**Background**

A small aircraft builder makes inspection drones to order for pipeline, coast and power-line operators. Battery multicopters land too soon for these routes. The operators want a six-rotor drone powered by a hydrogen fuel cell. They can supply hydrogen as compressed gas or as liquid. About 25 will be built a year, each for one customer.

**Goals**

- Carry 4 kg of payload: a stabilised camera, or the customer's own equipment in its place.
- Fly 1.9 hours with the camera alone and 1.4 hours with 4 kg.
- Give 2 kW of continuous fuel cell power and feed the rotors at 50 V.
- If the fuel cell stops at full load, stay up for 3 minutes to land.
- Point the camera from straight down to 25° above the horizon and 140° to either side, and hold it level through 30° of roll.

**Constraints**

- Flying mass with fuel, without payload: 16 kg at most.
- Size: 2.6 m across the turning rotors and 700 mm high. For the van, it folds or comes apart without tools, and the body then fits an 850 mm square.
- After transport, no rotor can go back where it would turn the wrong way.
- Landing at 1 m/s with full load does no damage.
- Work in light rain and in air up to 40 °C.
- One blocked vent must not let the hydrogen store burst.
- The rotors can be made safe for ground work, but one broken wire in that circuit must not stop them in flight.
- The maker has a machine shop and an electronics bench, with suppliers for castings, mouldings, sheet work, printing, springs, welding, plating and wiring looms. None of them lays up composites.

## Design

**What the brief asks in numbers**

16 kg plus 4 kg gives 20 kg at take-off, so each rotor hovers at 20 × 9.81 / 6 = 33 N. I size the structure for 82 N per rotor, 2.5 times that. In flight this also sets the load on everything carried: 82 × 6 / 16 = 30.8 m/s², or 3.1 g, without payload.

**Getting two kilowatts to lift 20 kg**

1. *Rotors.* Large slow discs save power. With the rotors 800 mm from the centre, neighbours stand about 797 mm apart, and 29-inch (737 mm) propellers leave 60 mm between discs. Across the tips that is 2.33 m. Six discs have 2.56 m², so the ideal hover power is 196 N × 5.6 m/s = 1.1 kW. With losses in rotors, drives and converter, and 50 W for fans and heater (55 % overall, assumed), it is 2 kW at the stacks.

2. *Motors.* Direct drive needs no gearbox. At an estimated 2,200 rpm, hover takes about 280 W / 230 rad/s = 1.2 N m. The motor gives 1.4 N m rated and 2.5 N m peak, so about twice the hover thrust. Two 6801 bearings carry each rotor, with a wave washer as preload.

**Storing the hydrogen**

3. *Liquid, not gas.* 0.2 kg of hydrogen holds 6.7 kWh, and the stacks return about 48 % of it, 3.2 kWh. As gas at 300 bar it needs nearly 10 litres and, at 5 % hydrogen by mass, a 4 kg cylinder. The liquid fills 2.8 litres, in a tank estimated at 2.5 kg. The gas cylinder would break the 16 kg limit.

4. *Tank lying on top.* The tank is 422 mm long. Standing, it would pass 700 mm; lying, its top is at 628 mm. Under the belly, a leak would rise into the electronics. On top it vents to open air.

5. *Two titanium shells with vacuum between.* At 6 bar with vacuum outside, the 0.5 mm inner barrel bears 0.7 × 127.5 / (2 × 0.5) = 89 MPa, a third of yield. The outer barrel must resist buckling. At 1.2 mm the thin-cylinder formula 2.42 E (t/D)^2.5 / (0.91 (L/D − 0.45 √(t/D))) gives 6.3 bar. A third of that, 2.1 bar, still covers the atmosphere. At 1.0 mm a third is 1.3 bar, which leaves almost nothing for the straps and thin sheet. Laminate tubes carry the inner vessel, and a spring at the front lets it shrink by about 0.5 mm.

6. *Two lines, two safety devices.* Both open into the vapour. The vent line has a 3.5 bar relief valve and the fill line a 6 bar burst disc, so ice in one leaves the other.

7. *Making gas.* Two kilowatts use 0.2 kg / 1.6 h = 0.035 g/s. Boiling that takes 0.035 × 446 = 16 W, hence a 20 W heater. A 1.4 m titanium tube in the stacks' exhaust then warms the gas.

**Turning it into 50 V**

8. *Two 44-cell stacks in parallel through a step-up converter.* All 88 cells in series would need no step-up, but they would swing from 56 V loaded to 88 V idle, too much for 50 V speed controllers. Three 92 mm fans move about 0.07 m³/s, which carries off the stacks' 2.2 kW of heat with a rise of 2200 / (1.2 × 1005 × 0.07) = 26 K.

9. *A 12-cell, 3.5 Ah battery on the same bus.* It covers gusts with 120 A × 44 V = 5.3 kW, and it is the landing reserve.

**Carrying thrust through a light body**

10. *Metal frame inside a nylon skin.* A carbon shell would be lighter, but no supplier here lays it up. Sintered nylon gives the hull, stubs and pods their shapes without tools. The arm's bending goes into aluminium: a 40 × 0.8 mm tube held in a root block between two 1.5 mm decks. At the block the tube bears 82 × 694 / 947 = 60 MPa, and three times that beside a hole is still under 240 MPa. Each deck takes 82 × 705 / 48 = 1.2 kN, through dowels.

11. *Arms that unscrew.* A folding arm reaches 474 mm from its joint, which is 405 mm above ground. Folded down it hits the ground; folded up it passes 700 mm; folded sideways it meets the next arm's joint, 379 mm away. So a spigot enters a socket, and a hand-turned M46 × 1.5 collar draws it home. Two long screws in each socket are the keys, 60° apart for clockwise rotors and 120° for the others, and each spigot has slots to match. Past a single key, an arm of the other sense would slip if held upside down, and then only the connector's contacts would stop it.

12. *Legs as springs.* The landing energy is ½ × 20 × 1² = 10 J, and the weight adds about 196 N × 18 mm = 3.5 J as the legs give. Four bows of 11 × 1 mm steel tube at 48 HRC take it by bending. At 0.8 of yield, about 1,100 MPa, each bears 1100 × 72 mm³ / 210 mm = 377 N. Everything carried then feels 4 × 377 / 196 = 7.7 g, so the mounts of tank, fuel cell and payload must be worked out for that.

**Aiming the camera**

13. The ball hangs ahead of the fuel cell on four rubber dampers. Each axis has a 0.1 N m hollow-shaft motor, with the looms through its shaft. Pan moves about 0.5 kg at 60 mm radius: 0.0018 kg m² × 16 rad/s² (90°/s in 0.1 s) = 0.03 N m. Roll and tilt need 0.04 N m for 0.4 kg lying 10 mm off the axis, so the ball must be trimmed to within that. Other payloads use four M4 threads in the rails above the fuel cell.

**Wiring that fails safe**

14. A power board in the hull feeds each arm through a transistor. Pressing the stop button turns the transistors off and shuts down hydrogen and converter. The contact is open in flight, so a broken lead changes nothing. If it breaks while the button is pressed, the rotors are live again, so for work on them both power plugs are pulled as well. The craft arms only after it has seen the button work. A steel hose takes cold gas to the warming tube; plastic hoses take it on.

**Making**

- *Sintered nylon, painted:* hull, saddle, stubs, pods, shroud, gimbal shells. At 25 a year no mould pays. Walls are 1.6 to 2.2 mm, with 0.2 mm for bonding at seats.
- *Laser-cut sheet:* decks, covers, gimbal plates, baffles, collectors. The battery tray is also folded.
- *Turned or milled:* joints, motor parts, gimbal clamps, tank caps, bosses.
- *Spun, rolled and bent titanium:* domes, barrels, lines. They are welded under argon, so only titanium parts hydrogen from vacuum.
- *Bought:* motor windings and magnets, propellers, cell blocks, converter, valves, battery, electronics.

**Assembly and service**

1. Fit the lower deck with its root blocks in the hull, then legs and stubs.
2. Add the power board, the upper deck with the avionics, and the battery tray.
3. Hang the fuel cell, then the gimbal, and fit the antenna.
4. Lock on the finished arms and screw on the propellers.
5. Strap the tank into its saddle and screw the saddle down.
6. Slide in the battery from the left and connect it.

With the tank's hose and leads disconnected, the saddle lifts off with six screws. The battery leaves once it is unplugged and its strap is undone.

**Check against the brief**

- Payload 4 kg: to be tested; hover then takes all of the fuel cell's power. At 40 °C it needs 2 × √(313 / 288) = 2.08 kW, more than there is, so the full 4 kg is missed: would the buyer accept about 3.4 kg on such days?
- Mass 16 kg: 15.9 kg estimated with fuel, to be weighed.
- 1.9 hours with the camera: 3.2 kWh allows 1.7 kW for that long, and hover at 16 kg should take about 2 × 0.8^1.5 = 1.4 kW; to be tested.
- 1.4 hours with 4 kg: 3.2 / 2.0 = 1.6 hours; to be tested.
- 2 kW, 50 V: met at the stacks, with 2 × 28 V × 36 A = 2.0 kW; 1.96 kW reaches the bus.
- 3 minutes' reserve: 155 Wh / 2 kW = 4.7 minutes, or 3.7 with a fifth held back; to be tested. Climbs and gusts drain the same battery, so the flight controller is set to land the craft at 2 kW × 3 min + 31 Wh = 131 Wh. At 20 kg that leaves them 155 − 131 = 24 Wh for the whole flight, which can end it before 1.4 hours. What they take has to be worked out, and a larger battery fitted within the 16 kg if it is more.
- Camera: met for pointing while the craft flies level, with 160° each way, 30° up, 90° down and 40° of roll. In a 30° bank the roll axis keeps the view ahead level, but to the side the tilt axis needs 25 + 30 = 55° up on the low side and 90 + 30 = 120° down on the high side, and has 30° and 90°: missed, until its range is widened. A front leg crosses the level view at about 115° of pan, and past about 130° the fuel cell and its control box stand in it. The view to 140° is missed: may the pilot turn the craft for it, or must the gimbal hang lower, on longer legs?
- Size: met, at 2.33 m of 2.6 m across and 628 mm of 700 mm high; the body is 760 × 680 mm without arms, within 850 mm square.
- Arms: no tools, met; keyed by sense of rotation, met. However it is turned, an arm of the other sense stops 9.5 mm short of home, and the collar's thread takes only at 7 mm.
- Landing: missed so far. The bows are estimated at 0.8 of yield, to be tested, but the mounts of tank, fuel cell and payload still have to be worked out for 7.7 g.
- Heat and rain: to be tested. At 40 °C the stacks' air leaves at 40 + 26 = 66 °C; their maker must confirm 2 kW at that, or the fans must grow. The motors rely on varnish and drain holes, not seals.
- Blocked vent: not shown yet. Each line has its own device, but the flow that one must pass alone if the vacuum fails, and the inner domes' stress at 6 bar, have to be worked out, then tested.
- Stop circuit: met by its logic; to be tested.

Weak spots: at 20 kg nothing is left to recharge the battery. Full thrust is for short climbs and gusts. The fuel is weighed in and counted down, since the tank has no level gauge. The laminate supports must prove tough at 20 K.

The model that follows doesn't have mounts worked out for the landing, or the wider tilt range, yet. They, the sums for a blocked vent and the battery's size must be settled before its release. So must the buyer's two answers, since a no to either changes the craft.

design.py (build123d, millimetres) builds the pieces and their assembly, and ends with product, the parts list, where each made piece names the folder of its shop programs. Its other words: bodies: what moves as one, the first standing still; joins: how the copies of a body hold; joints: a tree, each at 0 in the pose drawn; cables: drawn only; order: each copy with the way it comes from, and how far; show: about six seconds of the product at work; carries: the load of its use; yearly: how many are made in a year; spec: the ratings, loads, sizes and flows of such a product; drives: what moves each axis; tools: tool points with their payload; balances: it walks, flies, swims or balances. Part 1 of 5:

FILE: design.py
"""Six-rotor drone on liquid hydrogen: airframe, rotors, tank, fuel cell, gimbal and landing gear."""

import functools
import math

from build123d import *


UP = (Align.CENTER, Align.CENTER, Align.MIN)
DOWN = (Align.CENTER, Align.CENTER, Align.MAX)
CUT = Mode.SUBTRACT
SIDES = (-1, 1)
PITCH = {2.5: 0.45, 3: 0.5, 4: 0.7, 6: 1.0, 8: 0.75, 10: 1.0}  # M8 and M10 are fine threads
CLEAR = {2.2: 2.5, 2.5: 2.9, 2.9: 3.2, 3: 3.4, 4: 4.5}
PILOT = {2.2: 1.7, 2.9: 2.3, 3.9: 3.1}  # for thread-forming screws
INSERT_D, INSERT_L, CLINCH_D, DECK_NUT_D = 4, 4, 4.2, 5.4
BOND = 0.2  # bond line round a printed seat


def sin(a):
    return math.sin(math.radians(a))


def cos(a):
    return math.cos(math.radians(a))


def polar(r, a):
    return r * cos(a), r * sin(a)


def ring(r, count, first=0):
    return [polar(r, first + k * 360 / count) for k in range(count)]


def corners(x, y):
    return [(i * x, j * y) for i in SIDES for j in SIDES]


def facing(point, way):
    """A place whose z axis points along way."""
    return Plane(origin=point, z_dir=way).location


def arm_frame(a):
    """x runs out along the arm, z is the rotor's axis."""
    return Rot(0, 0, a) * Pos(0, 0, ARM_Z) * Rot(0, -DIHEDRAL, 0)


def radial(r, a, z):
    """A place on a cylinder about z, facing outward."""
    return facing((*polar(r, a), z), (*polar(1, a), 0))


def along_arm(a, s):
    """z runs out along the arm from station s, x points down."""
    return arm_frame(a) * Pos(s, 0, 0) * Rot(0, 90, 0)


def pod_frame(a):
    return arm_frame(a) * Pos(MOTOR_S, 0, 0)


def spot(frame, x=0, y=0, z=0):
    return [round(v, 3) for v in (frame * Pos(x, y, z)).position]


def heading(frame, x=0, y=0, z=0):
    return [round(v, 6) for v in (frame * Pos(x, y, z)).position - frame.position]


def stub_radius(s):
    return (STUB_ROOT_D + (STUB_TIP_D - STUB_ROOT_D) * (s - NECK_S) / (JOINT_S - NECK_S)) / 2


# ---- Rotor layout
ARMS = (0, 60, 120, 180, 240, 300)
ARM_NAMES = ("right", "rear right", "rear left", "left", "front left", "front right")
BLADE_ANGLES = (178, 131, 72, 74, 118, 144)
DIHEDRAL, ARM_Z, MOTOR_S = 3, 385, 801

# ---- Hull
BELLY_Z, WAIST_Z, RIM_Z = 345, 394, 443
BELLY_R, WAIST_R, RIM_R = 132, 187, 169
HULL_WALL, HULL_FLAT, HATCH_R, LIP_R, LIP_H, LIP_PLAY = 1.8, 2.2, 148, 162, 5, 1  # belly and rim are thicker than the curved wall
NECK_S, NECK_BORE, NECK_BLEND = 204, 55, 14
LATCH_X, LATCH_Y, LATCH_Z = 8, 153, 453  # two screws draw the saddle's nose against a lug
SHOULDER_SCREWS, SHOULDER_Z = corners(140, 67), 450  # four more hold its shoulders down
SHOULDER_SLOT, SHOULDER_FLOOR = (6, 4.2), 3  # slots take up the sintered pieces' scatter
NOSE_PORT_ANGLE, PORT_D = 18, 9  # cable port, below the waist
BELLY_PORT_R, BELLY_PORT_ANGLE, BELLY_PORT_D = 112, -30, 24
BELLY_PORT = polar(BELLY_PORT_R, BELLY_PORT_ANGLE)
BELLY_LEADS = {"battery +": ((-3, -6), 5.5), "battery -": ((4, -4.5), 5.5), "cell +": ((-3, 6.5), 4.5), "cell -": ((4, 4.5), 4.5), "control": ((-7, 0), 3.5)}
REAR_PORT_ANGLE, BUTTON_ANGLES = 150, (81, 99)
HULL_NEST = Pos(0, 0, WAIST_Z) * Rot(-60, 0, 0) * Rot(0, 0, -45)

# ---- Saddle: height, half width, half length, fullness
SADDLE_ROWS = [(RIM_Z, RIM_R, RIM_R, 2), (452, 165, 165, 2), (459, 157, 161, 2), (463, 146, 158, 2.1), (467, 135, 155, 2.25),
               (474, 126, 149, 2.5), (483, 120, 140, 2.8), (494, 115, 127, 3.1), (506, 109, 108, 3.3), (517, 103, 84, 3.3)]
SADDLE_WALL, TROUGH_Z, TROUGH_R, TROUGH_X = 1.6, 462, 130, 95
TONGUE_W, TONGUE_H = 38, 6
STRAP_Y, STRAP_W, STRAP_T, STRAP_X = 70, 25, 2, 90
PAD_T, PAD_ANGLE, STRAP_RIB_T, STRAP_RIB_H = 3, 76, 2.4, 10

# ---- Inner frame
DECK_T, LOWER_DECK_R, LOWER_DECK_W, UPPER_DECK_R = 1.5, 138, 224, 116
BLOCK_R, BLOCK_L, BLOCK_W, BLOCK_Z, BLOCK_SCREW_Y, BLOCK_THREAD = 96, 22, 48, 390, 17.5, 7.6
BLOCK_SEAT_D, DOWEL_D, DOWEL_L, DOWEL_IN, DOWEL_AT = 40.2, 4, 8, 5, (6, 13.5)  # dowels pass 1.2 kN to each deck at full thrust
BLOCK_SLEEVE_D, BLOCK_SLEEVE_Z = 44, 5.5  # inboard of its screws the block is only a sleeve
DOWELS = [Rot(0, 0, a) * Pos(BLOCK_R + DOWEL_AT[0], DOWEL_AT[1]) for a in ARMS]
DECK_TOP, UPPER_DECK_Z = BLOCK_Z - BLOCK_W / 2, BLOCK_Z + BLOCK_W / 2
DECK_Z = DECK_TOP - DECK_T
BLOCK_SCREWS = [(BLOCK_R * cos(a) - s * BLOCK_SCREW_Y * sin(a), BLOCK_R * sin(a) + s * BLOCK_SCREW_Y * cos(a)) for a in ARMS for s in SIDES]
BOARD_W, BOARD_R, BOARD_T, BOARD_HOLES, STANDOFF_L = 108, 8, 1.6, corners(26, 46), 10
BOARD_Z = DECK_Z + STANDOFF_L
ARM_PLUG_R, ARM_POLES, SIGNAL_PLUG_R, FEED_PLUG_V, FEED_POLES = 43, 7.2, 23, 7, 11  # XT60 to the arms; the feed leads are soldered in
RAIL_PLUGS = {"cell": (40, -48), "video": (-40, -48), "gimbal": (0, -49), "pilot": (-7, 50), "stop": (13, 50)}
PILOT_SIZE, PILOT_PAD_T = (44, 84, 16), 3  # flight controller
RADIO_SIZE, RADIO_X, RADIO_SCREW_Y = (34, 60, 16), 52, 22

# ---- Stubs, arm joints and arms
STUB_ROOT_D, STUB_TIP_D, STUB_WALL, STUB_LAP, STUB_WEB = 60, 47, 1.6, 10, 3
TUBE_D, TUBE_WALL, ROOT_S, JOINT_S = 40, 0.8, 84, 365
TAIL_R = TUBE_D / 2 - TUBE_WALL - 0.05
COLLAR_D, COLLAR_L, FLUTES, FLUTE_D, FLUTE_DEEP, FLUTE_L = 52, 19, 20, 5, 0.8, 14
JOINT_THREAD, JOINT_PITCH, SOCKET_HEAD, SOCKET_TAIL, SOCKET_BORE, PLUG_BORE = 46, 1.5, 14, 43, 32, 29
SPIGOT_L, SPIGOT_FLANGE, SPIGOT_FLANGE_D, SPIGOT_TAIL, KEY_W = 46, 3, 44, 30, 3.1
SEAL_CORD, SEAL_ROOM_D = 1.5, 46.4  # an O-ring between flange and collar, squeezed 20 %, keeps the collar from shaking loose
CONTACTS = [(-3.5, -6), (-3.5, 6), (7, 0), (-10, 0)]  # plus, minus, signal and antenna
# The keys enter their slots 9.5 before the arm is home, the collar's thread takes at 7 and the contacts touch at 5
KEY_S, KEY_SEAT, KEY_DEEP, CROSS_S, COLLAR_SKIRT = 341, 22.5, 10, 400, 6
STUB_SCREWS = range(0, 360, 60)  # from the stub's underside
KEY_ANGLES = ((300, 60), (120, 60))  # two keys to a stub, 120 apart where the rotor turns counter-clockwise and 60 where it turns clockwise
PLUG_L, CONTACT_L, NOTCH_DEEP = 10, 6, 3  # two ribs clock each half of the connector
PIN_D, PIN_L, CLOCK_HOLE = 3, 6, 3.1  # close holes for pins and cross screws keep each rotor's axis within half a degree
ROOT_PIN_TOP, POD_PIN_X, POD_PIN_TOP = 23.5, -74, 22
SPIGOT_S = JOINT_S + SOCKET_HEAD
TUBE_S = SPIGOT_S + SPIGOT_FLANGE
COLLAR_S = JOINT_S + 1
SOCKET_STEP = SOCKET_HEAD - SPIGOT_L - 1
SOCKET_END = 8  # the connector's seat is turned down
RECESS_D, SOCKET_RECESS, SPIGOT_RECESS = 35.5, (-19, 5), (6, 16.5)  # the bores are relieved between their lands and screws
# Turned profiles: (radius, z) or (radius, z, chamfer), each with z rising
SOCKET_OUT = [(SOCKET_BORE / 2, -SOCKET_TAIL, 0.3), (SOCKET_BORE / 2, SOCKET_END - SOCKET_TAIL), (TAIL_R, SOCKET_END - SOCKET_TAIL, 0.5), (TAIL_R, 0),
              (JOINT_THREAD / 2, 0, 1), (JOINT_THREAD / 2, SOCKET_HEAD, 1)]
SOCKET_IN = [(PLUG_BORE / 2, -SOCKET_TAIL, 0.5), (PLUG_BORE / 2, SOCKET_STEP), (SOCKET_BORE / 2, SOCKET_STEP), (SOCKET_BORE / 2, SOCKET_HEAD, 0.8)]
SPIGOT_R = SOCKET_BORE / 2 - 0.025
SPIGOT_OUT = [(SPIGOT_R, -SPIGOT_L, 0.5), (SPIGOT_R, 0), (SPIGOT_FLANGE_D / 2, 0, 0.3), (SPIGOT_FLANGE_D / 2, SPIGOT_FLANGE, 0.3),
              (TAIL_R, SPIGOT_FLANGE), (TAIL_R, SPIGOT_FLANGE + SPIGOT_TAIL, 0.5)]
SPIGOT_IN = [(PLUG_BORE / 2, -SPIGOT_L, 0.4), (PLUG_BORE / 2, SPIGOT_RECESS[0] - 2), (SOCKET_BORE / 2, SPIGOT_RECESS[0]), (SOCKET_BORE / 2, CROSS_S - SPIGOT_S + 4),
             (TAIL_R - 1.5, CROSS_S - SPIGOT_S + 6), (TAIL_R - 1.5, SPIGOT_FLANGE + SPIGOT_TAIL, 0.4)]
COLLAR_SEAT, COLLAR_RELIEF = TUBE_S - COLLAR_S, 3
COLLAR_OUT = [(COLLAR_D / 2, 0, 0.6), (COLLAR_D / 2, COLLAR_L, 1)]
COLLAR_IN = [(SEAL_ROOM_D / 2, 0, 0.3), (SEAL_ROOM_D / 2, COLLAR_SKIRT), (JOINT_THREAD / 2, COLLAR_SKIRT), (JOINT_THREAD / 2, COLLAR_SEAT),
             (TUBE_D / 2 + 0.25, COLLAR_SEAT), (TUBE_D / 2 + 0.25, COLLAR_L, 0.3)]

# ---- Pods; heights count from the arm's axis
POD_TOP, POD_BOTTOM, POD_WALL = 33, -32, 1.7
POD_SIDE = [(49.5, POD_TOP), (52, 12), (52.5, -6), (51.5, -23)]
POD_FOOT_R, POD_MOUTH_R, POD_NECK_X, POD_NECK_D, TUBE_END_X = 44, 26, -90, (46, 43.5), -48
TUBE_STOP_D, TUBE_STOP_BORE, TUBE_STOP_T = 44, 36, 2  # the arm tube ends on a shoulder inside the pod
FLOOR_Z, FLOOR_T, DRAIN_X, AIR_SLOT_X = 11, 3, 39, 19
FLOOR_RIB, FLOOR_RIB_T, FLOOR_RIBS = [(22.5, 9), (22.5, 3), (54, -7), (54, 9)], 2, 6
COVER_D, COVER_T, COVER_SCREWS = 67, 1.5, ring(29.5, 3)
ESC_SIZE, ESC_SCREWS = (28, 42, 13), [(0, -15), (0, 15)]
FIN_ARMS, FIN_W = (60, 180), 22
FIN_SIDE = [(-33, 0), (-9, 0), (21, -17), (16, -28), (8, -28)]
FIN_RIBS, FIN_RIB_PITCH, FIN_RIB = 7, 5, (2.2, 5)

# ---- Motors
MOTOR_SCREWS, MOTOR_PLATE_D, MOTOR_PLATE_T, CLIP_ROOM_D = ring(15.5, 4, 45), 44, 1.5, 22  # four M4 on a 31 circle
BASE_H, BASE_D, BASE_SHOULDER, BASE_VENTS, BASE_VENT_D = 19, 43, 7, [p for s in SIDES for p in ring(15.5, 4, s * 14)], 6
SHAFT_D, BEARING_D, BEARING_W, BEARING_RACE = 12, 21, 5, 14.9  # bearing 6801, clearance C3
STATOR_BORE, STATOR_D, STATOR_H, SLOTS, POLES = 40, 81, 10, 36, 42
RING_D, RING_H, RING_Z, AIR_GAP = 87, 14, 17, 0.4
SPACER_D, SPACER_L, WAVE_H, CLIP_D, CLIP_T = 14.5, 2.7, 0.8, 9, 1.1
BASE_TOP = FLOOR_Z + BASE_H
BELL_D, BELL_SKIRT, BELL_RIM, BELL_HUB_D, PROP_Z = 90, 27, 35.5, 32, 39
BELL_UNDER = BASE_TOP + SPACER_L + WAVE_H
BELL_WINDOW, BELL_WINDOWS, BELL_WINDOW_R = [(18, -6), (37, -16), (39.5, 0), (37, 16), (18, 6)], 6, 3.2
SHAFT_HEAD_D, SHAFT_HEAD_T, PROP_BORE = 17, 1.5, 10
BELL_BORE, BELL_PRESS = 12.5, 0.06
JOURNAL_PLAY = 0.012  # g6: the shaft slides through both inner rings, so the wave washer sets their preload
CLIP_Z = FLOOR_Z - SPACER_L - CLIP_T
BASE_OUT = [(BASE_D / 2, 0, 0.4), (BASE_D / 2, BASE_SHOULDER), (STATOR_BORE / 2 - 0.025, BASE_SHOULDER), (STATOR_BORE / 2 - 0.025, BASE_H, 0.5)]
BASE_SEAT_R = BEARING_D / 2 - 0.005  # M7
BASE_IN = [(BASE_SEAT_R, 0, 0.3), (BASE_SEAT_R, BEARING_W), (9.5, BEARING_W), (9.5, BASE_H - BEARING_W), (BASE_SEAT_R, BASE_H - BEARING_W), (BASE_SEAT_R, BASE_H, 0.3)]
BELL_OUT = [(BELL_D / 2, BELL_SKIRT, 0.3), (BELL_D / 2, BELL_RIM, 0.8), (BELL_HUB_D / 2 + 3, PROP_Z - 2), (BELL_HUB_D / 2, PROP_Z)]
BELL_IN = [(RING_D / 2 + 0.03, BELL_SKIRT, 0.3), (RING_D / 2 + 0.03, RING_Z + RING_H), (41, RING_Z + RING_H), (41, BELL_UNDER), (BELL_BORE / 2, BELL_UNDER, 0.3),
           (BELL_BORE / 2, PROP_Z - SHAFT_HEAD_T), (SHAFT_HEAD_D / 2 + 0.1, PROP_Z - SHAFT_HEAD_T), (SHAFT_HEAD_D / 2 + 0.1, PROP_Z)]
JOURNAL_R, SHAFT_SEAT_R = (SHAFT_D - JOURNAL_PLAY) / 2, (BELL_BORE + BELL_PRESS) / 2
SHAFT_OUT = [(JOURNAL_R, CLIP_Z - 2, 0.5), (JOURNAL_R, BELL_UNDER), (SHAFT_SEAT_R, BELL_UNDER + 0.5), (SHAFT_SEAT_R, PROP_Z - SHAFT_HEAD_T),
             (SHAFT_HEAD_D / 2, PROP_Z - SHAFT_HEAD_T), (SHAFT_HEAD_D / 2, PROP_Z), (PROP_BORE / 2 - 0.025, PROP_Z), (PROP_BORE / 2 - 0.025, PROP_Z + 6, 0.5)]
SHAFT_BORE, SHAFT_BORE_TOP = 7, PROP_Z + 2  # hollow from below, shut against rain at the top
SHAFT_IN = [(SHAFT_BORE / 2, CLIP_Z - 2), (SHAFT_BORE / 2, SHAFT_BORE_TOP), (0, SHAFT_BORE_TOP)]
SPACER_OUT = [(SPACER_D / 2, 0), (SPACER_D / 2, SPACER_L)]
SPACER_IN = [(SHAFT_D / 2 + 0.05, 0), (SHAFT_D / 2 + 0.05, SPACER_L)]

# ---- Propellers, 29 x 9.5 inches: radius, chord, blade angle, thickness, height
BLADE_ROWS = [(15, 24, 0, 7.5, 4.5), (42, 36, 10, 7, 5.5), (72, 54, 19, 6.5, 7), (105, 64, 18, 5.5, 8), (145, 63, 15, 5, 8.5), (190, 57, 12, 4.2, 9),
              (235, 49, 9.5, 3.5, 9.5), (280, 40, 8, 2.8, 10), (320, 31, 7, 2.2, 10.5), (350, 22, 6.5, 1.8, 11), (368, 10, 6, 1.2, 11)]
HUB_D, HUB_H, PROP_SCREWS, PROP_CAP_D, PROP_CAP_T = 42, 9, ring(11.5, 4, 45), 34, 2  # four M3 on a 23 circle

# ---- Landing gear
LEG_Y, BEAM_L, BEAM_W, BEAM_H, HANGER_X, PILLAR_D = 100, 236, 18, 16, 76, 14
BEAM_POCKET, BEAM_POCKET_DEEP, POCKET_R = (60, 11), 15.5, 3.2  # two pockets face the battery, and leave a channel as strong as the beam is at its screws
# Spring-tempered steel tube, 48 HRC: 20 kg that drop at 1 m/s with the rotors stopped load it to 0.8 of yield
BOW_D, BOW_WALL, BOW_X, BOW_Z = 11, 1, 84, BELLY_Z - BEAM_H / 2
BOW_SCREW_X, BOW_HOLE, SLIT_X, SLIT_W = (98, 111), 4.1, 92, 2  # two screws on the bow's neutral axis pinch it in the beam's slit end
BOW_CURVE = [("FEED", 36), ("BEND", 42, 60), ("FEED", 70), ("BEND", 42, 345)]
BOW_LEAN = 90 - sum(m[1] for m in BOW_CURVE if m[0] == "BEND")
SKID_D, SKID_WALL, SKID_L = 12, 1, 660
TEE_D, TEE_L, TEE_H, TEE_FLOOR, TEE_PIN, TEE_GRIP = 18, 30, 36, 8, 24, 20
HOSE_D = 6
FOOT_D, FOOT_L, FOOT_Y, FOOT_RING_D, FOOT_RING_T = 30, 80, 170, 27, 3
BEAM_SCREWS = [(x, s * LEG_Y) for s in SIDES for x in (-HANGER_X, 0, HANGER_X)]

# ---- Battery under the belly; with its strap undone it slides out to the left
PACK_SIZE, PACK_PAD, PACK_STRAP_W, PACK_STRAP_T = (137, 86, 40), (127, 32, 2), 20, 1.5
TRAY_T, TRAY_BEND, TRAY_FLANGE, TRAY_PLAY, TRAY_HEADROOM = 1, 1.5, 15, 2.5, 3
TRAY_Z = BELLY_Z - TRAY_HEADROOM - PACK_SIZE[2] - PACK_PAD[2] - TRAY_T
PACK_Z = TRAY_Z + TRAY_T + PACK_PAD[2]
TRAY_SCREWS = corners(50, 55)
TRAY_STOP_Y, TRAY_STOP_W, TRAY_STOP_H = 23, 20, 12  # two padded tabs at the right end stop the battery
STOP_PAD = (8, 18, TRAY_BEND)

# ---- Fuel cell
STACK_Y, STACK_Z, STACK_W, STACK_H = 15, 235.5, 164, 75
CELLS, CELL_PITCH, CELL_W, CELL_H, GAS_X, GAS_D = 44, 2.75, 156, 62, 68, 6
END_T, MIDDLE_T, COLLECTOR_T, TIE_RODS, TIE_L = 12, 4, 0.5, corners(45, 31.5), 286
GAS_SEAL_BORE, GAS_SEAL_CORD, GAS_SEAL_D, GAS_SEAL_DEEP = 7, 1.5, 10, 1.2  # O-rings round the gas holes, squeezed 20 %
AIR_SEAL_W, AIR_SEAL_T, AIR_SEAL_V = 8, 6, -26  # EPDM foam, squeezed to 4: the air must go through the cells
SLEEVE_D, SLEEVE_WALL, GAS_DEEP = 6, 0.9, 8.5
# Plus tabs stand to the right and minus tabs to the left, each bolted with its lug to an ear of the insulating plate, under a boot
TAB_X, TAB_W, TAB_V, TAB_TOP, EAR_W, EAR_ROOT = 26, 14, 42, 48, 18, 3.2
LUG_RING_T, LUG_BARREL, LUG_RISE = 1, (6.5, 7, 22), 15
END_POCKETS = [[(-52, s * 25), (52, s * 25), (0, s * 3)] for s in SIDES] + [[(s * 58, -22), (s * 58, 22), (s * 7, 0)] for s in SIDES]
END_POCKET_DEEP, END_POCKET_R, END_SCREW_V = 8, 3.2, (-17, 22)
BLOCK_OF_CELLS = CELLS * CELL_PITCH
END_U = MIDDLE_T / 2 + 2 * COLLECTOR_T + BLOCK_OF_CELLS  # inner face of an end plate, from the stack's middle
SLEEVE_L = 2 * END_U - 0.3
STACK_TOP, STACK_BOTTOM = STACK_Z + STACK_H / 2, STACK_Z - STACK_H / 2
RAIL_W, RAIL_H, RAIL_L, RAIL_SCREW_U = 12, 8, 272, (-66, 0, 66)
RAIL_POCKETS, RAIL_POCKET_W, RAIL_POCKET_DEEP = [(-108, -71), (-61, -5), (5, 61), (103, 133)], 8, 6.5  # from below, between the screws
RAIL_Z = STACK_TOP + 5  # a driver reaches the rails' screws over the control box
PAYLOAD_Y = 112  # four M4 threads in the rails, round the centre of thrust, take a payload's cradle
HANGER_D, HANGER_WALL, HANGER_L = 8, 1.5, BELLY_Z - BEAM_H - RAIL_Z - RAIL_H
CASE_L, SIDE_T, SIDE_Z, SHROUD_Z, SHROUD_WALL, SHROUD_SCREW_U, SHROUD_SCREW_Z = 294, 1, 189, 160, 1.8, (-110, 0, 110), 193.5
FAN_W, FAN_H, FAN_BORE, FAN_HOLES, FAN_U, GUARD_T = 92, 25, 88, corners(41.25, 41.25), (-94, 0, 94), 1  # 92 mm fans
BOX_X, BOX_DEEP, BOX_L, BOX_Z, BOX_H, BOX_WALL, LID_T = 95, 39, 200, 240, 76, 1.8, 1
BOX_FEET, LID_SCREWS, BOX_PARTITION = [(u, v) for u in (-78, -8) for v in (-5, 24)], corners(95, 33), -57
CONTROL_SIZE, CONTROL_R, CONTROL_U, CONTROL_HOLES, CONTROL_LIFT = (62, 66), 2, -22, corners(26.5, 28.5), 7
CONVERTER_SIZE, CONVERTER_U, CONVERTER_SCREWS, COOLER_U = (76, 58, 30), 52, corners(30, 21), 34
REGULATOR_AT = (-18, 24)  # on the box's front wall: height and depth
BOX_PORTS = [(-1, -27), (-1, -13), (-40, 10)]  # cable holes in the lid
CONTROL_PLUGS = {"tank": (-12, 22), "valve": (3, 22), "pressure": (14, 22), "stack": (3, 12), "current": (0, 29), "converter": (13, 29), "purge": (15, -22),
                 "fan 1": (-15, -22), "fan 2": (-5, -22), "fan 3": (5, -22)}
# The warming tube lies between stack and fans, in 1.4 m of the exhaust; both ends leave through the shroud's rear wall
WARMER_D, WARMER_WALL, WARMER_PITCH, WARMER_RUNS, WARMER_Z = 6, 0.5, 24, 6, 186
WARMER_TURNS, WARMER_TIP, WARMER_HOLE = (-81, 107), CASE_L / 2 + 24, 7.5
WARMER_X = (WARMER_RUNS - 1) * WARMER_PITCH / 2
WARMER_BEND = ("BEND", 180, WARMER_PITCH / 2)
WARMER_MOVES = [("FEED", WARMER_TIP - WARMER_TURNS[0]), WARMER_BEND, *[("FEED", WARMER_TURNS[1] - WARMER_TURNS[0]), ("TURN", 180), WARMER_BEND] * (WARMER_RUNS - 2),
                ("FEED", WARMER_TIP - WARMER_TURNS[0])]
CLIP_U, CLIP_SCREW_X, CLIP_W, CLIP_H, CLIP_GAP, CLIP_RIB_T = (-47, 47), (-48, 0, 48), 7, 5, 0.3, 3  # the screws spring the clips' gap shut
UNION_FLATS, UNION_L, UNION_IN = 14, 38, 12

# ---- Gimbal; sizes of its moving pieces count from the ball's centre
CLAMP_S, CLAMP_W, CLAMP_R, CLAMP_GAP, LUG_T, LUG_Y, LUG_END, LUG_BLEND = 231, 18, 33, 0.5, 5, 39, 44, 3.2
CLAMP_ARMS, POST_D = (240, 300), 7
PAN_Y, BALL_Z, PLATE_T = -230, 203, 2
GIMBAL_PLATE_Z, CAGE_POSTS, CAGE_L, TAIL_Y = 344, corners(39, 30), 40, -168
CRADLE_Z = GIMBAL_PLATE_Z - CAGE_L - PLATE_T
DAMPERS, DAMPER_H, DAMPER_NECK, CRADLE_BORE = corners(25, 28), 14, 7, 62
DAMPED_Z = CRADLE_Z + PLATE_T + DAMPER_H
POST_TOP = spot(arm_frame(CLAMP_ARMS[1]), CLAMP_S + CLAMP_W / 2, -LUG_Y, -CLAMP_GAP - LUG_T)
POST_L = POST_TOP[2] - GIMBAL_PLATE_Z - PLATE_T
GM_D, GM_H, GM_BORE, GM_FIXED, GM_MOVING, GM_WALL = 40, 18, 7, ring(12.5, 4, 45), ring(7, 4, 45), 3  # gimbal motor
DRIVER_SIZE, DRIVER_SCREWS, DRIVER_FOOT, GM_LEAD_R = (32, 58, 15), [(0, -25), (0, 25)], 3, 13
YAW_W, YAW_NOSE, YAW_UNDER, YAW_FRONT, YAW_BACK, YAW_WALL = 34, -20, 61, 66, 88, 2
YAW_TOP = DAMPED_Z - GM_H - BALL_Z
YAW_DROP, YAW_BOSS_D, YAW_WAY_D = 5, 28, 22  # the arm hangs on a boss, 5 clear of dampers and screw heads
# Hard stops, 5 to 7 degrees past each end of each range
PAN_LUG, PAN_LUG_TOP = (8, 5), YAW_TOP + 13
ROLL_LUG, ROLL_LUG_AT = (5, 17, 6), (29.5, 63.5)
TILT_PIN_R, TILT_PIN_L, TILT_GROOVE, TILT_GROOVE_DEEP = 20, 14, (55, 130), 3.2
YOKE_IN, YOKE_OUT, YOKE_H, CHEEK_X, CHEEK_OUT, CHEEK_R = 54, 63, 26, 40, 51, (27, 23)
CAP_T, CAP_SCREWS, CAP_ROOM_R = 3, [(-19.5, 0), (19.5, 0)], 16.5
BALL_R, BALL_BAND, BALL_HUB_X, BALL_HUB_R, BALL_WALL = 52, 30, 39, (37, 33), 2
HATCH_Y, HATCH_SCREWS, CAMERA_SCREWS, CAMERA_BACK = 43, [(0, -22.5), (0, 22.5)], [(-9, 0), (9, 0)], 36
HATCH_D, HATCH_PLAY = 53, 0.5  # the hatch ends in a blunt rim, sunk into the ball
LENS_D, LENS_Y, GLASS_D, GLASS_T = 30, 52, 24, 2
IDLER_BORE, IDLER_D, IDLER_W, IDLER_RACE, IDLER_FLOOR, RING_PRESS = 10, 19, 5, 12.9, 6, 0.008  # bearing 6800 on k5
AXLE_PILOT_D, AXLE_COLLAR_D = IDLER_D + 0.2, 12.5  # the bearing is pressed onto its axle first, and passes through the pilot's hole in the yoke
AXLE_GAP = CHEEK_X - BALL_HUB_X
AXLE_SHOULDER = AXLE_GAP + IDLER_FLOOR
AXLE_OUT = [((IDLER_BORE + RING_PRESS) / 2, -IDLER_W, 0.4), ((IDLER_BORE + RING_PRESS) / 2, 0), (AXLE_COLLAR_D / 2, 0), (AXLE_COLLAR_D / 2, AXLE_GAP),
            (AXLE_PILOT_D / 2, AXLE_GAP, 0.5), (AXLE_PILOT_D / 2, AXLE_SHOULDER), (16, AXLE_SHOULDER), (16, AXLE_SHOULDER + 2, 0.3)]
AXLE_IN = [(3, -IDLER_W), (3, AXLE_SHOULDER + 2)]
LENS_OUT = [(13.5, -7, 0.3), (13.5, -3), (LENS_D / 2, -3), (LENS_D / 2, 0, 0.6)]
LENS_IN = [(10.5, -7), (10.5, -3.5), (GLASS_D / 2 + 0.1, -3.5), (GLASS_D / 2 + 0.1, 0, 0.5)]

# ---- Satellite antenna on the left stub; heights count from the stub's axis
MAST_ARM, MAST_S, MAST_CLAMP_W, MAST_CLAMP_R, MAST_LUG_Y = 180, 287, 26, 31, 36
MAST_D, MAST_SPIGOT_D, MAST_FOOT, MAST_SOCKET, MAST_TOP, MAST_BORE = 19, 13, 36, 48, 110, 8
MAST_THREAD, MAST_PITCH, MAST_STUD, MAST_RELIEF, MAST_RELIEF_D = 15.875, 25.4 / 11, 16, 3.5, 12.8  # 5/8-11 UNC, the surveyor's thread
MAST_OUT = [(MAST_SPIGOT_D / 2, MAST_FOOT + 0.5, 0.5), (MAST_SPIGOT_D / 2, MAST_SOCKET), (MAST_D / 2, MAST_SOCKET), (MAST_D / 2, MAST_TOP - 12), (11, MAST_TOP - 6),
            (15, MAST_TOP - 1), (15, MAST_TOP), (MAST_THREAD / 2, MAST_TOP), (MAST_THREAD / 2, MAST_TOP + MAST_STUD, 1.4)]
MAST_IN = [(MAST_BORE / 2, MAST_FOOT + 0.5), (MAST_BORE / 2, MAST_TOP + MAST_STUD)]
ANTENNA_D, ANTENNA_H, ANTENNA_WAIST = 105, 31, 14
PUCK_TOP, PUCK_H, PUCK_D, PUCK_FLANGE, PUCK_SCREWS = -71, 34, (46, 35), (50, 13), [(-19, 0), (19, 0)]

# ---- Tank; stations along its axis are y
TANK_Z, JACKET_D, JACKET_Y = 547, 157, (-195, 135)
JACKET_T, JACKET_DOME_T = 1.2, 0.8  # the barrel is thicker against buckling round the vacuum; the butt welds are flush outside
FOIL_T = 2.1  # the outer foil is wound down to this over the vent line's runs, and stays clear of the jacket
JACKET_DOME = (42, 40, 44, 70)  # flat radius, depth of the curve, whole depth, centre hole
BAND_W, BAND_T = 12, 2
VESSEL_D, VESSEL_Y, VESSEL_DOME = 128, (-149, 87), (18, 32, 36, 16)
VESSEL_T, VESSEL_DOME_T = 0.5, 0.6  # at the burst disc's 6 bar, with vacuum outside, the barrel bears 90 MPa, a third of its yield
END_CAP_D, END_CAP_T, END_CAP_FLOOR = 90, 2, 3
FRONT_Y, REAR_Y = JACKET_Y[0] - JACKET_DOME[2] - END_CAP_T, JACKET_Y[1] + JACKET_DOME[2] + END_CAP_T
VESSEL_ENDS = (VESSEL_Y[0] - VESSEL_DOME[2], VESSEL_Y[1] + VESSEL_DOME[2])
SUPPORT_D, SUPPORT_WALL, SUPPORT_LAP, SUPPORT_HOLE_D, BOSS_D, BOSS_T = 20, 2, 6, 5, 34, 1.8
PEDESTAL_L, PEDESTAL_BORE = 20, 17  # the rear support stands off from the heat of the closing welds
SUPPORT_L = REAR_Y - END_CAP_FLOOR - PEDESTAL_L - VESSEL_ENDS[1] - BOSS_T
SPRING_D, SPRING_WIRE, SPRING_FREE = 19.5, 2.5, 21
SPRING_L = VESSEL_ENDS[0] - BOSS_T - SUPPORT_L - FRONT_Y - END_CAP_FLOOR
STAY_D, STAY_WALL, STAY_GAP, BAFFLE_D, BAFFLE_H, BAFFLE_T, BAFFLE_Y = 16, 0.6, 6, 124, 88, 0.5, (-95, -30, 35)
STAY_L = VESSEL_ENDS[1] - VESSEL_ENDS[0] - 2 * STAY_GAP
HEATER_D, HEATER_L, WELL_D, WELL_L, WELL_R = 8, 36, 11, 52, 51  # the heater's well lies low in the front dome, wet down to the last 2 %
GETTER_D, GETTER_H = 44, 6
SOCKET_R, SEAT_R = 12, SUPPORT_D / 2 + 0.05
CAP_RIM = [(JACKET_DOME[3] / 2 - 0.1, -END_CAP_FLOOR), (JACKET_DOME[3] / 2 - 0.1, -END_CAP_T), (END_CAP_D / 2, -END_CAP_T), (END_CAP_D / 2, 0, 0.5)]
FRONT_CAP_DEEP, REAR_CAP_DEEP = END_CAP_FLOOR + SPRING_L + SUPPORT_LAP, END_CAP_FLOOR + PEDESTAL_L + SUPPORT_LAP
FRONT_CAP_OUT = [(SOCKET_R, -FRONT_CAP_DEEP, 0.3), (SOCKET_R, -END_CAP_FLOOR), *CAP_RIM]
FRONT_CAP_IN = [(SEAT_R, -FRONT_CAP_DEEP, 0.5), (SEAT_R, -END_CAP_FLOOR), (0, -END_CAP_FLOOR)]
REAR_CAP_OUT = [(SOCKET_R, -REAR_CAP_DEEP, 0.3), (SOCKET_R, -END_CAP_FLOOR), *CAP_RIM]
REAR_CAP_IN = [(SEAT_R, -REAR_CAP_DEEP, 0.5), (SEAT_R, SUPPORT_LAP - REAR_CAP_DEEP), (PEDESTAL_BORE / 2, SUPPORT_LAP - REAR_CAP_DEEP), (PEDESTAL_BORE / 2, -END_CAP_FLOOR),
               (0, -END_CAP_FLOOR)]
WELD_LIP_D, WELD_LIP_T = 12, 1.5  # the cap is thinned where the thin lines are welded in
STAY_SPIGOT_R = STAY_D / 2 - STAY_WALL - 0.05
SUPPORT_BOSS_OUT = [(STAY_SPIGOT_R, -STAY_GAP - 8, 0.5), (STAY_SPIGOT_R, -STAY_GAP), (VESSEL_DOME[3] / 2 - 0.05, -STAY_GAP), (VESSEL_DOME[3] / 2 - 0.05, 0),
                    (BOSS_D / 2, 0), (BOSS_D / 2, BOSS_T), (SOCKET_R, BOSS_T), (SOCKET_R, BOSS_T + SUPPORT_LAP, 0.3)]
SUPPORT_BOSS_IN = [(0, BOSS_T), (SEAT_R, BOSS_T), (SEAT_R, BOSS_T + SUPPORT_LAP, 0.5)]
HEATER_BOSS_OUT = [(WELL_D / 2, -WELL_L, 0.5), (WELL_D / 2, 0)]
HEATER_BOSS_IN = [(0, 2 - WELL_L), (HEATER_D / 2 + 0.05, 2 - WELL_L), (HEATER_D / 2 + 0.05, 0)]
# Two welded lines open into the vapour at mid-length, 50 above the axis, and each has a safety device of its own.
# The fill of 0.2 kg is weighed in: it stands 28 above the axis, and swells to 41 at the relief pressure.
# The vent line cools the foil in two hoops on its way to the rear cap; the fill line steps down to it. Places across the tank have y down
VENT_D, VENT_WALL, VENT_BEND, VENT_CLAMP, HOOP_R, PICKUP_R, VENT_OUT_R, VENT_OUT_ANGLE, HOOP_Y = 6, 0.5, 13, 9.5, 68, 52, 28, 30, (-110, 10)
VENT_RUN_R, VENT_SKEW = math.hypot(HOOP_R, VENT_BEND + VENT_CLAMP), math.degrees(math.atan2(VENT_BEND + VENT_CLAMP, HOOP_R))
PICKUP_UP = (PICKUP_R**2 + VENT_RUN_R**2 - 4 * VENT_BEND**2) / (2 * VENT_RUN_R)
PICKUP_X = math.sqrt(PICKUP_R**2 - PICKUP_UP**2)
PICKUP_LEAN = math.degrees(math.atan2(PICKUP_X, VENT_RUN_R - PICKUP_UP))
VENT_START_Y, VENT_TURN_Y, VENT_END_Y = -20, 137, REAR_Y + 8
VENT_MOVES = [("FEED", VENT_TURN_Y - VENT_START_Y), ("BEND", 180, VENT_BEND), ("FEED", VENT_TURN_Y - HOOP_Y[0] - VENT_BEND),
              ("TURN", 90 - VENT_SKEW - PICKUP_LEAN), ("BEND", 90, VENT_BEND), ("FEED", VENT_CLAMP), ("TURN", -90), ("BEND", 360 - VENT_OUT_ANGLE - 2 * VENT_SKEW, HOOP_R),
              ("FEED", VENT_CLAMP), ("TURN", 90), ("BEND", 90, VENT_BEND), ("FEED", HOOP_Y[1] - HOOP_Y[0] - 2 * VENT_BEND), ("BEND", 90, VENT_BEND),
              ("FEED", VENT_CLAMP), ("TURN", -90), ("BEND", 360 - 2 * VENT_OUT_ANGLE - 2 * VENT_SKEW, HOOP_R), ("FEED", VENT_CLAMP),
              ("TURN", -90), ("BEND", 90, VENT_BEND), ("FEED", VENT_TURN_Y - HOOP_Y[1] - VENT_BEND), ("TURN", 90 - VENT_SKEW), ("BEND", 90, VENT_BEND),
              ("FEED", VENT_RUN_R - VENT_OUT_R - 2 * VENT_BEND), ("TURN", 180), ("BEND", 90, VENT_BEND), ("FEED", VENT_END_Y - VENT_TURN_Y - 2 * VENT_BEND)]
VENT_OUT, FILL_OUT, FILL_TURN_Y = polar(VENT_OUT_R, VENT_OUT_ANGLE - 90), polar(VENT_OUT_R, 150), 140
FILL_STEP = Vector(*FILL_OUT) - Vector(-PICKUP_X, -PICKUP_UP)
FILL_MOVES = [("FEED", FILL_TURN_Y - VENT_START_Y), ("BEND", 90, VENT_BEND), ("FEED", FILL_STEP.length - 2 * VENT_BEND), ("TURN", 180), ("BEND", 90, VENT_BEND),
              ("FEED", VENT_END_Y - FILL_TURN_Y - 2 * VENT_BEND)]
FEEDTHROUGH_R, SENSOR_PORT, VACUUM_PLUG_AT = 24, (20, -4), (20, 18)
# A manifold is welded over the end of each line: one port on its end and one in each side, M10x1 to DIN 3852
MANIFOLD_W, MANIFOLD_T, MANIFOLD_L, MANIFOLD_FOOT_D, MANIFOLD_FOOT, MANIFOLD_CROSS = 26, 18, 36, 14, 12, 20
BEAD_ROOM_D, BEAD_ROOM_DEEP, GALLERY_D, PORT_THREAD, SEAL_RING_T = 10, 3, VENT_D + 0.2, 8, 1
COUPLING_L, COUPLING_NOSE_D, COUPLING_NOSE = 20, 12, 10


# ================================================================ Sketches and features that several pieces share


def chamfered(outer, inner=None):
    """A turned piece's outside and inside, each from end to end, with their chamfers drawn out."""
    inner = list(inner or [(0, outer[0][1])])
    if inner[0][0] == 0 and inner[0][1] > outer[0][1]:
        inner.insert(0, (0, outer[0][1]))
    if inner[-1][0] == 0 and inner[-1][1] < outer[-1][1]:
        inner.append((0, outer[-1][1]))
    loop, drawn = [*outer, *inner[::-1]], []
    for k, (r, z, *size) in enumerate(loop):
        here = Vector(r, z)
        beside = [Vector(*loop[j % len(loop)][:2]) for j in (k - 1, k + 1)]
        drawn.append([tuple(here + (p - here).normalized() * size[0])[:2] for p in beside] if size else [(r, z)])
    return [p for ps in drawn[:len(outer)] for p in ps], [p for ps in drawn[len(outer):] for p in ps][::-1]


def outline(points, plane=Plane.XY, radius=0):
    with BuildSketch(plane) as sketch:
        with BuildLine():
            Polyline(*points, close=True)
        make_face()
        if radius:
            fillet(sketch.vertices(), radius)
    return sketch.sketch


def half_section(outer, inner=None):
    outside, inside = chamfered(outer, inner)
    return outline([*outside, *inside[::-1]], Plane.XZ)


@functools.cache
def tapped(d, depth):
    """A blind thread below z = 0, drilled three pitches deeper."""
    with BuildPart() as hole:
        Cylinder(d / 2, depth, align=DOWN)
        Cylinder((d - PITCH[d]) / 2, depth + 3 * PITCH[d], align=DOWN)
    return hole.part


def bent_path(start, ahead, toward, moves):
    """The centre line of a bent rod or tube."""
    here, ahead, toward, edges = Vector(start), Vector(ahead), Vector(toward), []
    for kind, amount, *radius in moves:
        if kind == "FEED":
            edges.append(Edge.make_line(here, here + ahead * amount))
        elif kind == "TURN":
            toward = toward * cos(amount) + ahead.cross(toward) * sin(amount)
        else:
            mid, end = (here + (ahead * sin(a) + toward * (1 - cos(a))) * radius[0] for a in (amount / 2, amount))
            edges.append(Edge.make_three_point_arc(here, mid, end))
            ahead, toward = ahead * cos(amount) + toward * sin(amount), toward * cos(amount) - ahead * sin(amount)
        here = edges[-1] @ 1
    return Wire(edges)


def tube_section(start, ahead, d, wall=0):
    with BuildSketch(Plane(origin=start, z_dir=ahead)) as sketch:
        Circle(d / 2)
        if wall:
            Circle(d / 2 - wall, mode=CUT)
    return sketch.sketch


def dome_section(d, shape, wall):
    """An elliptical end with a flat crown; the crown's outside is z = 0."""
    flat, curve, depth, hole = shape
    with BuildSketch(Plane.XZ) as sketch:
        for inset, mode in ((0, Mode.ADD), (wall, CUT)):
            with BuildLine():
                EllipticalCenterArc((flat, curve), d / 2 - flat - inset, curve - inset, start_angle=270, arc_size=90)
                Polyline((d / 2 - inset, curve), (d / 2 - inset, depth), (hole / 2, depth), (hole / 2, inset), (flat, inset))
            make_face(mode=mode)
    return sketch.sketch


BOW_START = ((BOW_X, 0, BOW_Z), (1, 0, 0), (0, 0, -1))
WARMER_START = ((-WARMER_X, WARMER_TIP, 0), (0, -1, 0), (1, 0, 0))
VENT_START = ((PICKUP_X, -PICKUP_UP, VENT_START_Y), (0, 0, 1), (-sin(PICKUP_LEAN), -cos(PICKUP_LEAN), 0))
FILL_START = ((-PICKUP_X, -PICKUP_UP, VENT_START_Y), (0, 0, 1), tuple(FILL_STEP.normalized()))
BOW_MOVES = [*BOW_CURVE, ("FEED", ((bent_path(*BOW_START, BOW_CURVE) @ 1).Z - FOOT_D / 2) / cos(BOW_LEAN) - TEE_FLOOR)]
BOW_END = bent_path(*BOW_START, BOW_MOVES) @ 1
SKID_X, SKID_Z = BOW_END.X + TEE_FLOOR * sin(BOW_LEAN), BOW_END.Z - TEE_FLOOR * cos(BOW_LEAN)
BOW_PIN = (SKID_X - TEE_PIN * sin(BOW_LEAN), 0, SKID_Z + TEE_PIN * cos(BOW_LEAN))
NOSE_PORT = facing((0, -BELLY_R - (WAIST_R - BELLY_R) * cos(NOSE_PORT_ANGLE), WAIST_Z - (WAIST_Z - BELLY_Z) * sin(NOSE_PORT_ANGLE)),
                   (0, -cos(NOSE_PORT_ANGLE) / (WAIST_R - BELLY_R), -sin(NOSE_PORT_ANGLE) / (WAIST_Z - BELLY_Z)))
REAR_PORT = facing((*polar(WAIST_R, REAR_PORT_ANGLE), WAIST_Z), (*polar(1, REAR_PORT_ANGLE), 0))
BUTTONS = [facing((*polar(WAIST_R + 0.5, a), WAIST_Z), (*polar(1, a), 0)) for a in BUTTON_ANGLES]
LATCHES = [facing((s * LATCH_X, -LATCH_Y, LATCH_Z), (0, -1, 0)) for s in SIDES]
SHOULDER_SEATS = [Pos(x, y, SHOULDER_Z) for x, y in SHOULDER_SCREWS]
HULL_INSERTS = [*LATCHES, *SHOULDER_SEATS, *[facing((x, y, BELLY_Z), (0, 0, -1)) for x, y in TRAY_SCREWS], facing((0, TAIL_Y, GIMBAL_PLATE_Z + PLATE_T), (0, 0, -1))]


# ================================================================ Hull, saddle and inner frame


def hull_section(wall, flat):
    with BuildSketch(Plane.XZ) as sketch:
        with BuildLine():
            Line((0, BELLY_Z + flat), (BELLY_R, BELLY_Z + flat))
            EllipticalCenterArc((BELLY_R, WAIST_Z), WAIST_R - BELLY_R - wall, WAIST_Z - BELLY_Z - flat, start_angle=270, arc_size=90)
            TangentArc((WAIST_R - wall, WAIST_Z), (RIM_R - wall / 2, RIM_Z - flat), tangent=(0, 1))
            Polyline((RIM_R - wall / 2, RIM_Z - flat), (0, RIM_Z - flat), (0, BELLY_Z + flat))
        make_face()
    return sketch.sketch

def make_hull():
    with BuildPart() as hull:
        revolve(hull_section(0, 0).rotate(Axis.Z, 90), Axis.Z)
        # six necks, blended into the bowl
        with Locations(*[along_arm(a, NECK_S) for a in ARMS]):
            Cone(stub_radius(NECK_S - 40), STUB_ROOT_D / 2, 40, align=DOWN)
        roots = [e for f in hull.faces().filter_by(GeomType.CONE) for e in f.edges().filter_by(GeomType.BSPLINE)]
        fillet(roots, NECK_BLEND)
        with Locations((0, TAIL_Y, GIMBAL_PLATE_Z + PLATE_T)):
            Cylinder(5, 24, align=UP)
        revolve(hull_section(HULL_WALL, HULL_FLAT).rotate(Axis.Z, 90), Axis.Z, mode=CUT)
        with Locations(*[along_arm(a, NECK_S) for a in ARMS]):
            Cylinder(NECK_BORE / 2, 45, align=DOWN, mode=CUT)
        # hatch with a lip, a lug and four seats for the saddle
        revolve(half_section([(LIP_R, RIM_Z), (LIP_R, RIM_Z + LIP_H, 1)], [(LIP_R - 2, RIM_Z), (LIP_R - 2, RIM_Z + LIP_H)]), Axis.Z)
        with Locations((0, 0, RIM_Z)):
            Cylinder(HATCH_R, 4 * HULL_FLAT, mode=CUT)
        foot, top = RIM_Z - HULL_FLAT, LATCH_Z + 5
        extrude(outline([(-LATCH_Y, foot), (8 - LATCH_Y, foot), (8 - LATCH_Y, top), (1 - LATCH_Y, top), (-LATCH_Y, top - 1)], Plane.YZ), LATCH_X + 6, both=True)
        with Locations(*SHOULDER_SEATS):
            Cylinder(5, SHOULDER_Z - foot, align=DOWN)
        # pillars between deck and leg beams, bosses for the battery tray
        with Locations(*[(x, y, BELLY_Z + 1) for x, y in BEAM_SCREWS]):
            Cylinder(PILLAR_D / 2, DECK_Z - BELLY_Z - 1, align=UP)
            Cylinder(CLEAR[4] / 2, 60, mode=CUT)
        with Locations(*[(x, y, BELLY_Z + 1) for x, y in TRAY_SCREWS]):
            Cylinder(4.5, 9, align=UP)
        with Locations(*HULL_INSERTS):
            Cylinder(INSERT_D / 2, INSERT_L + 2.5, align=DOWN, mode=CUT)
        # cable ports, and flat pads for the buttons
        with Locations(NOSE_PORT, REAR_PORT):
            Cylinder(PORT_D / 2, 10, mode=CUT)
        with Locations((*BELLY_PORT, BELLY_Z)):
            Cylinder(BELLY_PORT_D / 2, 10, mode=CUT)
        with Locations(*BUTTONS):
            Cylinder(8, 4, align=DOWN)
            Cylinder(3.6, 12, mode=CUT)
    # it lies aslant, as it does in the printer's chamber
    with BuildPart() as nested:
        add(HULL_NEST.inverse() * hull.part)
    return nested.part


def even(rows, count=22):
    """Rows at even steps, on curves through the given ones that never overshoot them."""
    steps = [math.hypot(b[0] - a[0], b[1] - a[1]) for a, b in zip(rows, rows[1:])]
    rates = [[(v - u) / h for u, v in zip(a, b)] for a, b, h in zip(rows, rows[1:], steps)]
    slopes = [rates[0], *([2 * p * q / (p + q) if p * q > 0 else 0 for p, q in zip(a, b)] for a, b in zip(rates, rates[1:])), rates[-1]]
    out = []
    for i in range(count):
        s, k = i * sum(steps) / (count - 1), 0
        while k < len(steps) - 1 and s > steps[k]:
            s, k = s - steps[k], k + 1
        t, h = s / steps[k], steps[k]
        out.append([(1 + 2 * t) * (1 - t) ** 2 * a + t * (1 - t) ** 2 * h * p + t * t * (3 - 2 * t) * b + t * t * (t - 1) * h * q
                    for a, b, p, q in zip(rows[k], rows[k + 1], slopes[k], slopes[k + 1])])
    return out


def saddle_row(z, half_x, half_y, fullness):
    points = [[math.copysign(abs(v) ** (2 / fullness), v) for v in polar(1, a)] for a in range(0, 360, 15)]
    with BuildSketch(Plane.XY.offset(z)) as sketch:
        with BuildLine():
            Spline(*[(half_x * x, half_y * y) for x, y in points], periodic=True)
        make_face()
    return sketch.sketch


def trough_section(grow):
    with BuildSketch(Plane.XZ) as sketch:
        with Locations((0, TROUGH_Z + TROUGH_R)):
            Circle(TROUGH_R + grow)
            Rectangle(2 * (TROUGH_X + grow), 4 * TROUGH_R, mode=Mode.INTERSECT)
    return sketch.sketch


def strap_section(thickness):
    """The strap's loop: over the tank, down through the saddle and under its trough."""
    under = TROUGH_R + SADDLE_WALL
    edge = Vector(STRAP_X, TROUGH_Z + TROUGH_R - math.sqrt(under**2 - STRAP_X**2))
    reach = edge - Vector(0, TANK_Z)
    angle = math.degrees(math.atan2(reach.Y, reach.X) + math.acos(JACKET_D / 2 / reach.length))
    x, z = polar(JACKET_D / 2, angle)
    with BuildSketch(Plane.XZ) as sketch:
        with BuildLine():
            ThreePointArc((x, TANK_Z + z), (0, TANK_Z + JACKET_D / 2), (-x, TANK_Z + z))
            Line((-x, TANK_Z + z), (-edge.X, edge.Y))
            ThreePointArc((-edge.X, edge.Y), (0, TROUGH_Z - SADDLE_WALL), edge)
            Line(edge, (x, TANK_Z + z))
        loop = make_face()
        offset(amount=thickness)
        add(loop, mode=CUT)
    return sketch.sketch


def make_saddle():
    with BuildPart() as room:
        loft([saddle_row(z - SADDLE_WALL, x - SADDLE_WALL, y - SADDLE_WALL, n) for z, x, y, n in even(SADDLE_ROWS[:-1])])
        extrude(trough_section(SADDLE_WALL), RIM_R + 10, both=True, mode=CUT)
        # ribs under the trough take the straps' pull
        for y in [s * STRAP_Y + side * (STRAP_W / 2 + 3) for s in SIDES for side in SIDES]:
            extrude(Pos(0, y) * trough_section(SADDLE_WALL + STRAP_RIB_H), STRAP_RIB_T / 2, both=True, mode=CUT)
        # seat on the hull's rim, and bosses for its screws
        revolve(outline([(LIP_R + LIP_PLAY, RIM_Z - 5), (RIM_R + 5, RIM_Z - 5), (RIM_R + 5, RIM_Z + LIP_H + 1), (LIP_R + LIP_PLAY, RIM_Z + LIP_H + 1)], Plane.XZ), Axis.Z, mode=CUT)
        with Locations((0, -LATCH_Y - 10, RIM_Z + LIP_H + 0.5)):
            Box(2 * LATCH_X + 12, 20, 20, align=UP, mode=CUT)
        with Locations(*SHOULDER_SEATS):
            Cylinder(7, 20, align=UP, mode=CUT)
    with BuildPart() as tongue:
        revolve(outline([(RIM_R - 3, RIM_Z + 2), (RIM_R - 3, RIM_Z), (RIM_R + 0.4, RIM_Z), (RIM_R + 5.2, RIM_Z - TONGUE_H), (RIM_R + 7.2, RIM_Z - TONGUE_H + 1), (RIM_R + 1, RIM_Z + 2)], Plane.XZ), Axis.Z)
        sides = [(-TONGUE_W / 2 + 5, RIM_Z - TONGUE_H - 1), (TONGUE_W / 2 - 5, RIM_Z - TONGUE_H - 1), (TONGUE_W / 2, RIM_Z + 3), (-TONGUE_W / 2, RIM_Z + 3)]
        extrude(outline(sides, Plane.XZ), WAIST_R, dir=(0, -1, 0), mode=Mode.INTERSECT)
    with BuildPart() as saddle:
        loft([saddle_row(*row) for row in even(SADDLE_ROWS)])
        extrude(trough_section(0), RIM_R + 10, both=True, mode=CUT)
        add(room.part, mode=CUT)
        add(tongue.part)
        # two cradles that carry the tank
        with BuildSketch(*[Plane.XZ.offset(s * STRAP_Y) for s in SIDES]):
            with Locations((0, TROUGH_Z + TROUGH_R)):
                Circle(TROUGH_R + 1)
            with Locations((0, TROUGH_Z)):
                Rectangle(104, 52, mode=Mode.INTERSECT)
            with Locations((0, TANK_Z)):
                Circle(JACKET_D / 2 + PAD_T, mode=CUT)
        extrude(amount=STRAP_W / 2, both=True)
        with Locations(*[(x, y, 498) for x, y in corners(STRAP_X + 2.25, STRAP_Y)]):
            Box(4.5, STRAP_W + 2, 18, mode=CUT)
        with Locations(*LATCHES):
            Cylinder(CLEAR[3] / 2, 20, align=UP, mode=CUT)
            with Locations((0, 0, 4)):
                Cylinder(3.4, 20, align=UP, mode=CUT)
        with BuildSketch(*SHOULDER_SEATS):
            SlotOverall(*SHOULDER_SLOT, 90)
        extrude(amount=SHOULDER_FLOOR, mode=CUT)
        with Locations(*SHOULDER_SEATS), Locations((0, 0, SHOULDER_FLOOR)):
            Cylinder(5, 20, align=UP, mode=CUT)
    return saddle.part


def make_lower_deck():
    with BuildPart() as deck:
        with BuildSketch() as plan:
            Circle(LOWER_DECK_R)
            Rectangle(LOWER_DECK_W, 3 * LOWER_DECK_R, mode=Mode.INTERSECT)
            with Locations(*[Rot(0, 0, a) * Pos(120, 0) for a in (30, 150, 210, 330)]):
                RectangleRounded(80, 42, 12, mode=CUT)
            fillet([v for v in plan.vertices() if math.hypot(v.X, v.Y) > LOWER_DECK_W / 2], 5)
            Circle(38, mode=CUT)
            with Locations(*[Rot(0, 0, a) * Pos(69, 0) for a in (90, 270)]):
                RectangleRounded(30, 26, 10, mode=CUT)
            with Locations(*BLOCK_SCREWS, *BEAM_SCREWS):
                Circle(CLEAR[4] / 2, mode=CUT)
            with Locations(*DOWELS):
                Circle(DOWEL_D / 2 + 0.05, mode=CUT)
            with Locations(*BOARD_HOLES):
                Circle(CLINCH_D / 2, mode=CUT)
            with Locations(*corners(HANGER_X, LEG_Y)):
                Circle(DECK_NUT_D / 2, mode=CUT)
        extrude(amount=DECK_T)
    return deck.part


def make_upper_deck():
    with BuildPart() as deck:
        with BuildSketch():
            Circle(UPPER_DECK_R)
            with PolarLocations(84, 6, 30):
                RectangleRounded(36, 40, 12, mode=CUT)
            with Locations(*BLOCK_SCREWS):
                Circle(CLEAR[4] / 2, mode=CUT)
            with Locations(*DOWELS):
                Circle(DOWEL_D / 2 + 0.05, mode=CUT)
            with Locations(*corners(RADIO_X, RADIO_SCREW_Y)):
                Circle(CLEAR[3] / 2, mode=CUT)
        extrude(amount=DECK_T)
    return deck.part


BLOCK_BORE = Pos(-BLOCK_R, 0, -BLOCK_Z) * along_arm(0, BLOCK_R / cos(DIHEDRAL))
BLOCK_PIN = Pos(-BLOCK_R, 0, -BLOCK_Z) * arm_frame(0) * Pos(BLOCK_R, 0, BLOCK_W / 2)
BLOCK_TAPS = [facing((0, y * BLOCK_SCREW_Y, z * BLOCK_W / 2), (0, 0, z)) for y in SIDES for z in SIDES]
BLOCK_DOWELS = [facing((*DOWEL_AT, z * BLOCK_W / 2), (0, 0, z)) for z in SIDES]


def make_root_block():
    with BuildPart() as block:
        Box(BLOCK_L, BLOCK_W, BLOCK_W)
        with Locations(BLOCK_BORE):
            Cylinder(BLOCK_SEAT_D / 2, 2 * BLOCK_L, mode=CUT)
        with BuildSketch(BLOCK_BORE * Pos(0, 0, -BLOCK_SLEEVE_Z)):
            Circle(BLOCK_W)
            Circle(BLOCK_SLEEVE_D / 2, mode=CUT)
        extrude(amount=-BLOCK_L, mode=CUT)
        with Locations(*BLOCK_DOWELS):
            Cylinder(DOWEL_D / 2 - 0.005, DOWEL_IN + 0.6, align=DOWN, mode=CUT)
        with Locations(BLOCK_PIN):
            Cylinder(CLOCK_HOLE / 2, 2 * PIN_L, mode=CUT)
        with Locations(*BLOCK_TAPS):
            add(tapped(4, BLOCK_THREAD), mode=CUT)
    return block.part


ROOT_TUBE_HOLES = [*[radial(TUBE_D / 2, a, KEY_S - ROOT_S) for a in STUB_SCREWS], radial(TUBE_D / 2, 180, BLOCK_R - ROOT_S)]  # for the stub screws and the pin


def make_root_tube():
    with BuildPart() as tube:
        extrude(tube_section((0, 0, 0), (0, 0, 1), TUBE_D, TUBE_WALL), JOINT_S - ROOT_S)
        with Locations(*ROOT_TUBE_HOLES):
            Hole(CLOCK_HOLE / 2, PIN_L)
    return tube.part
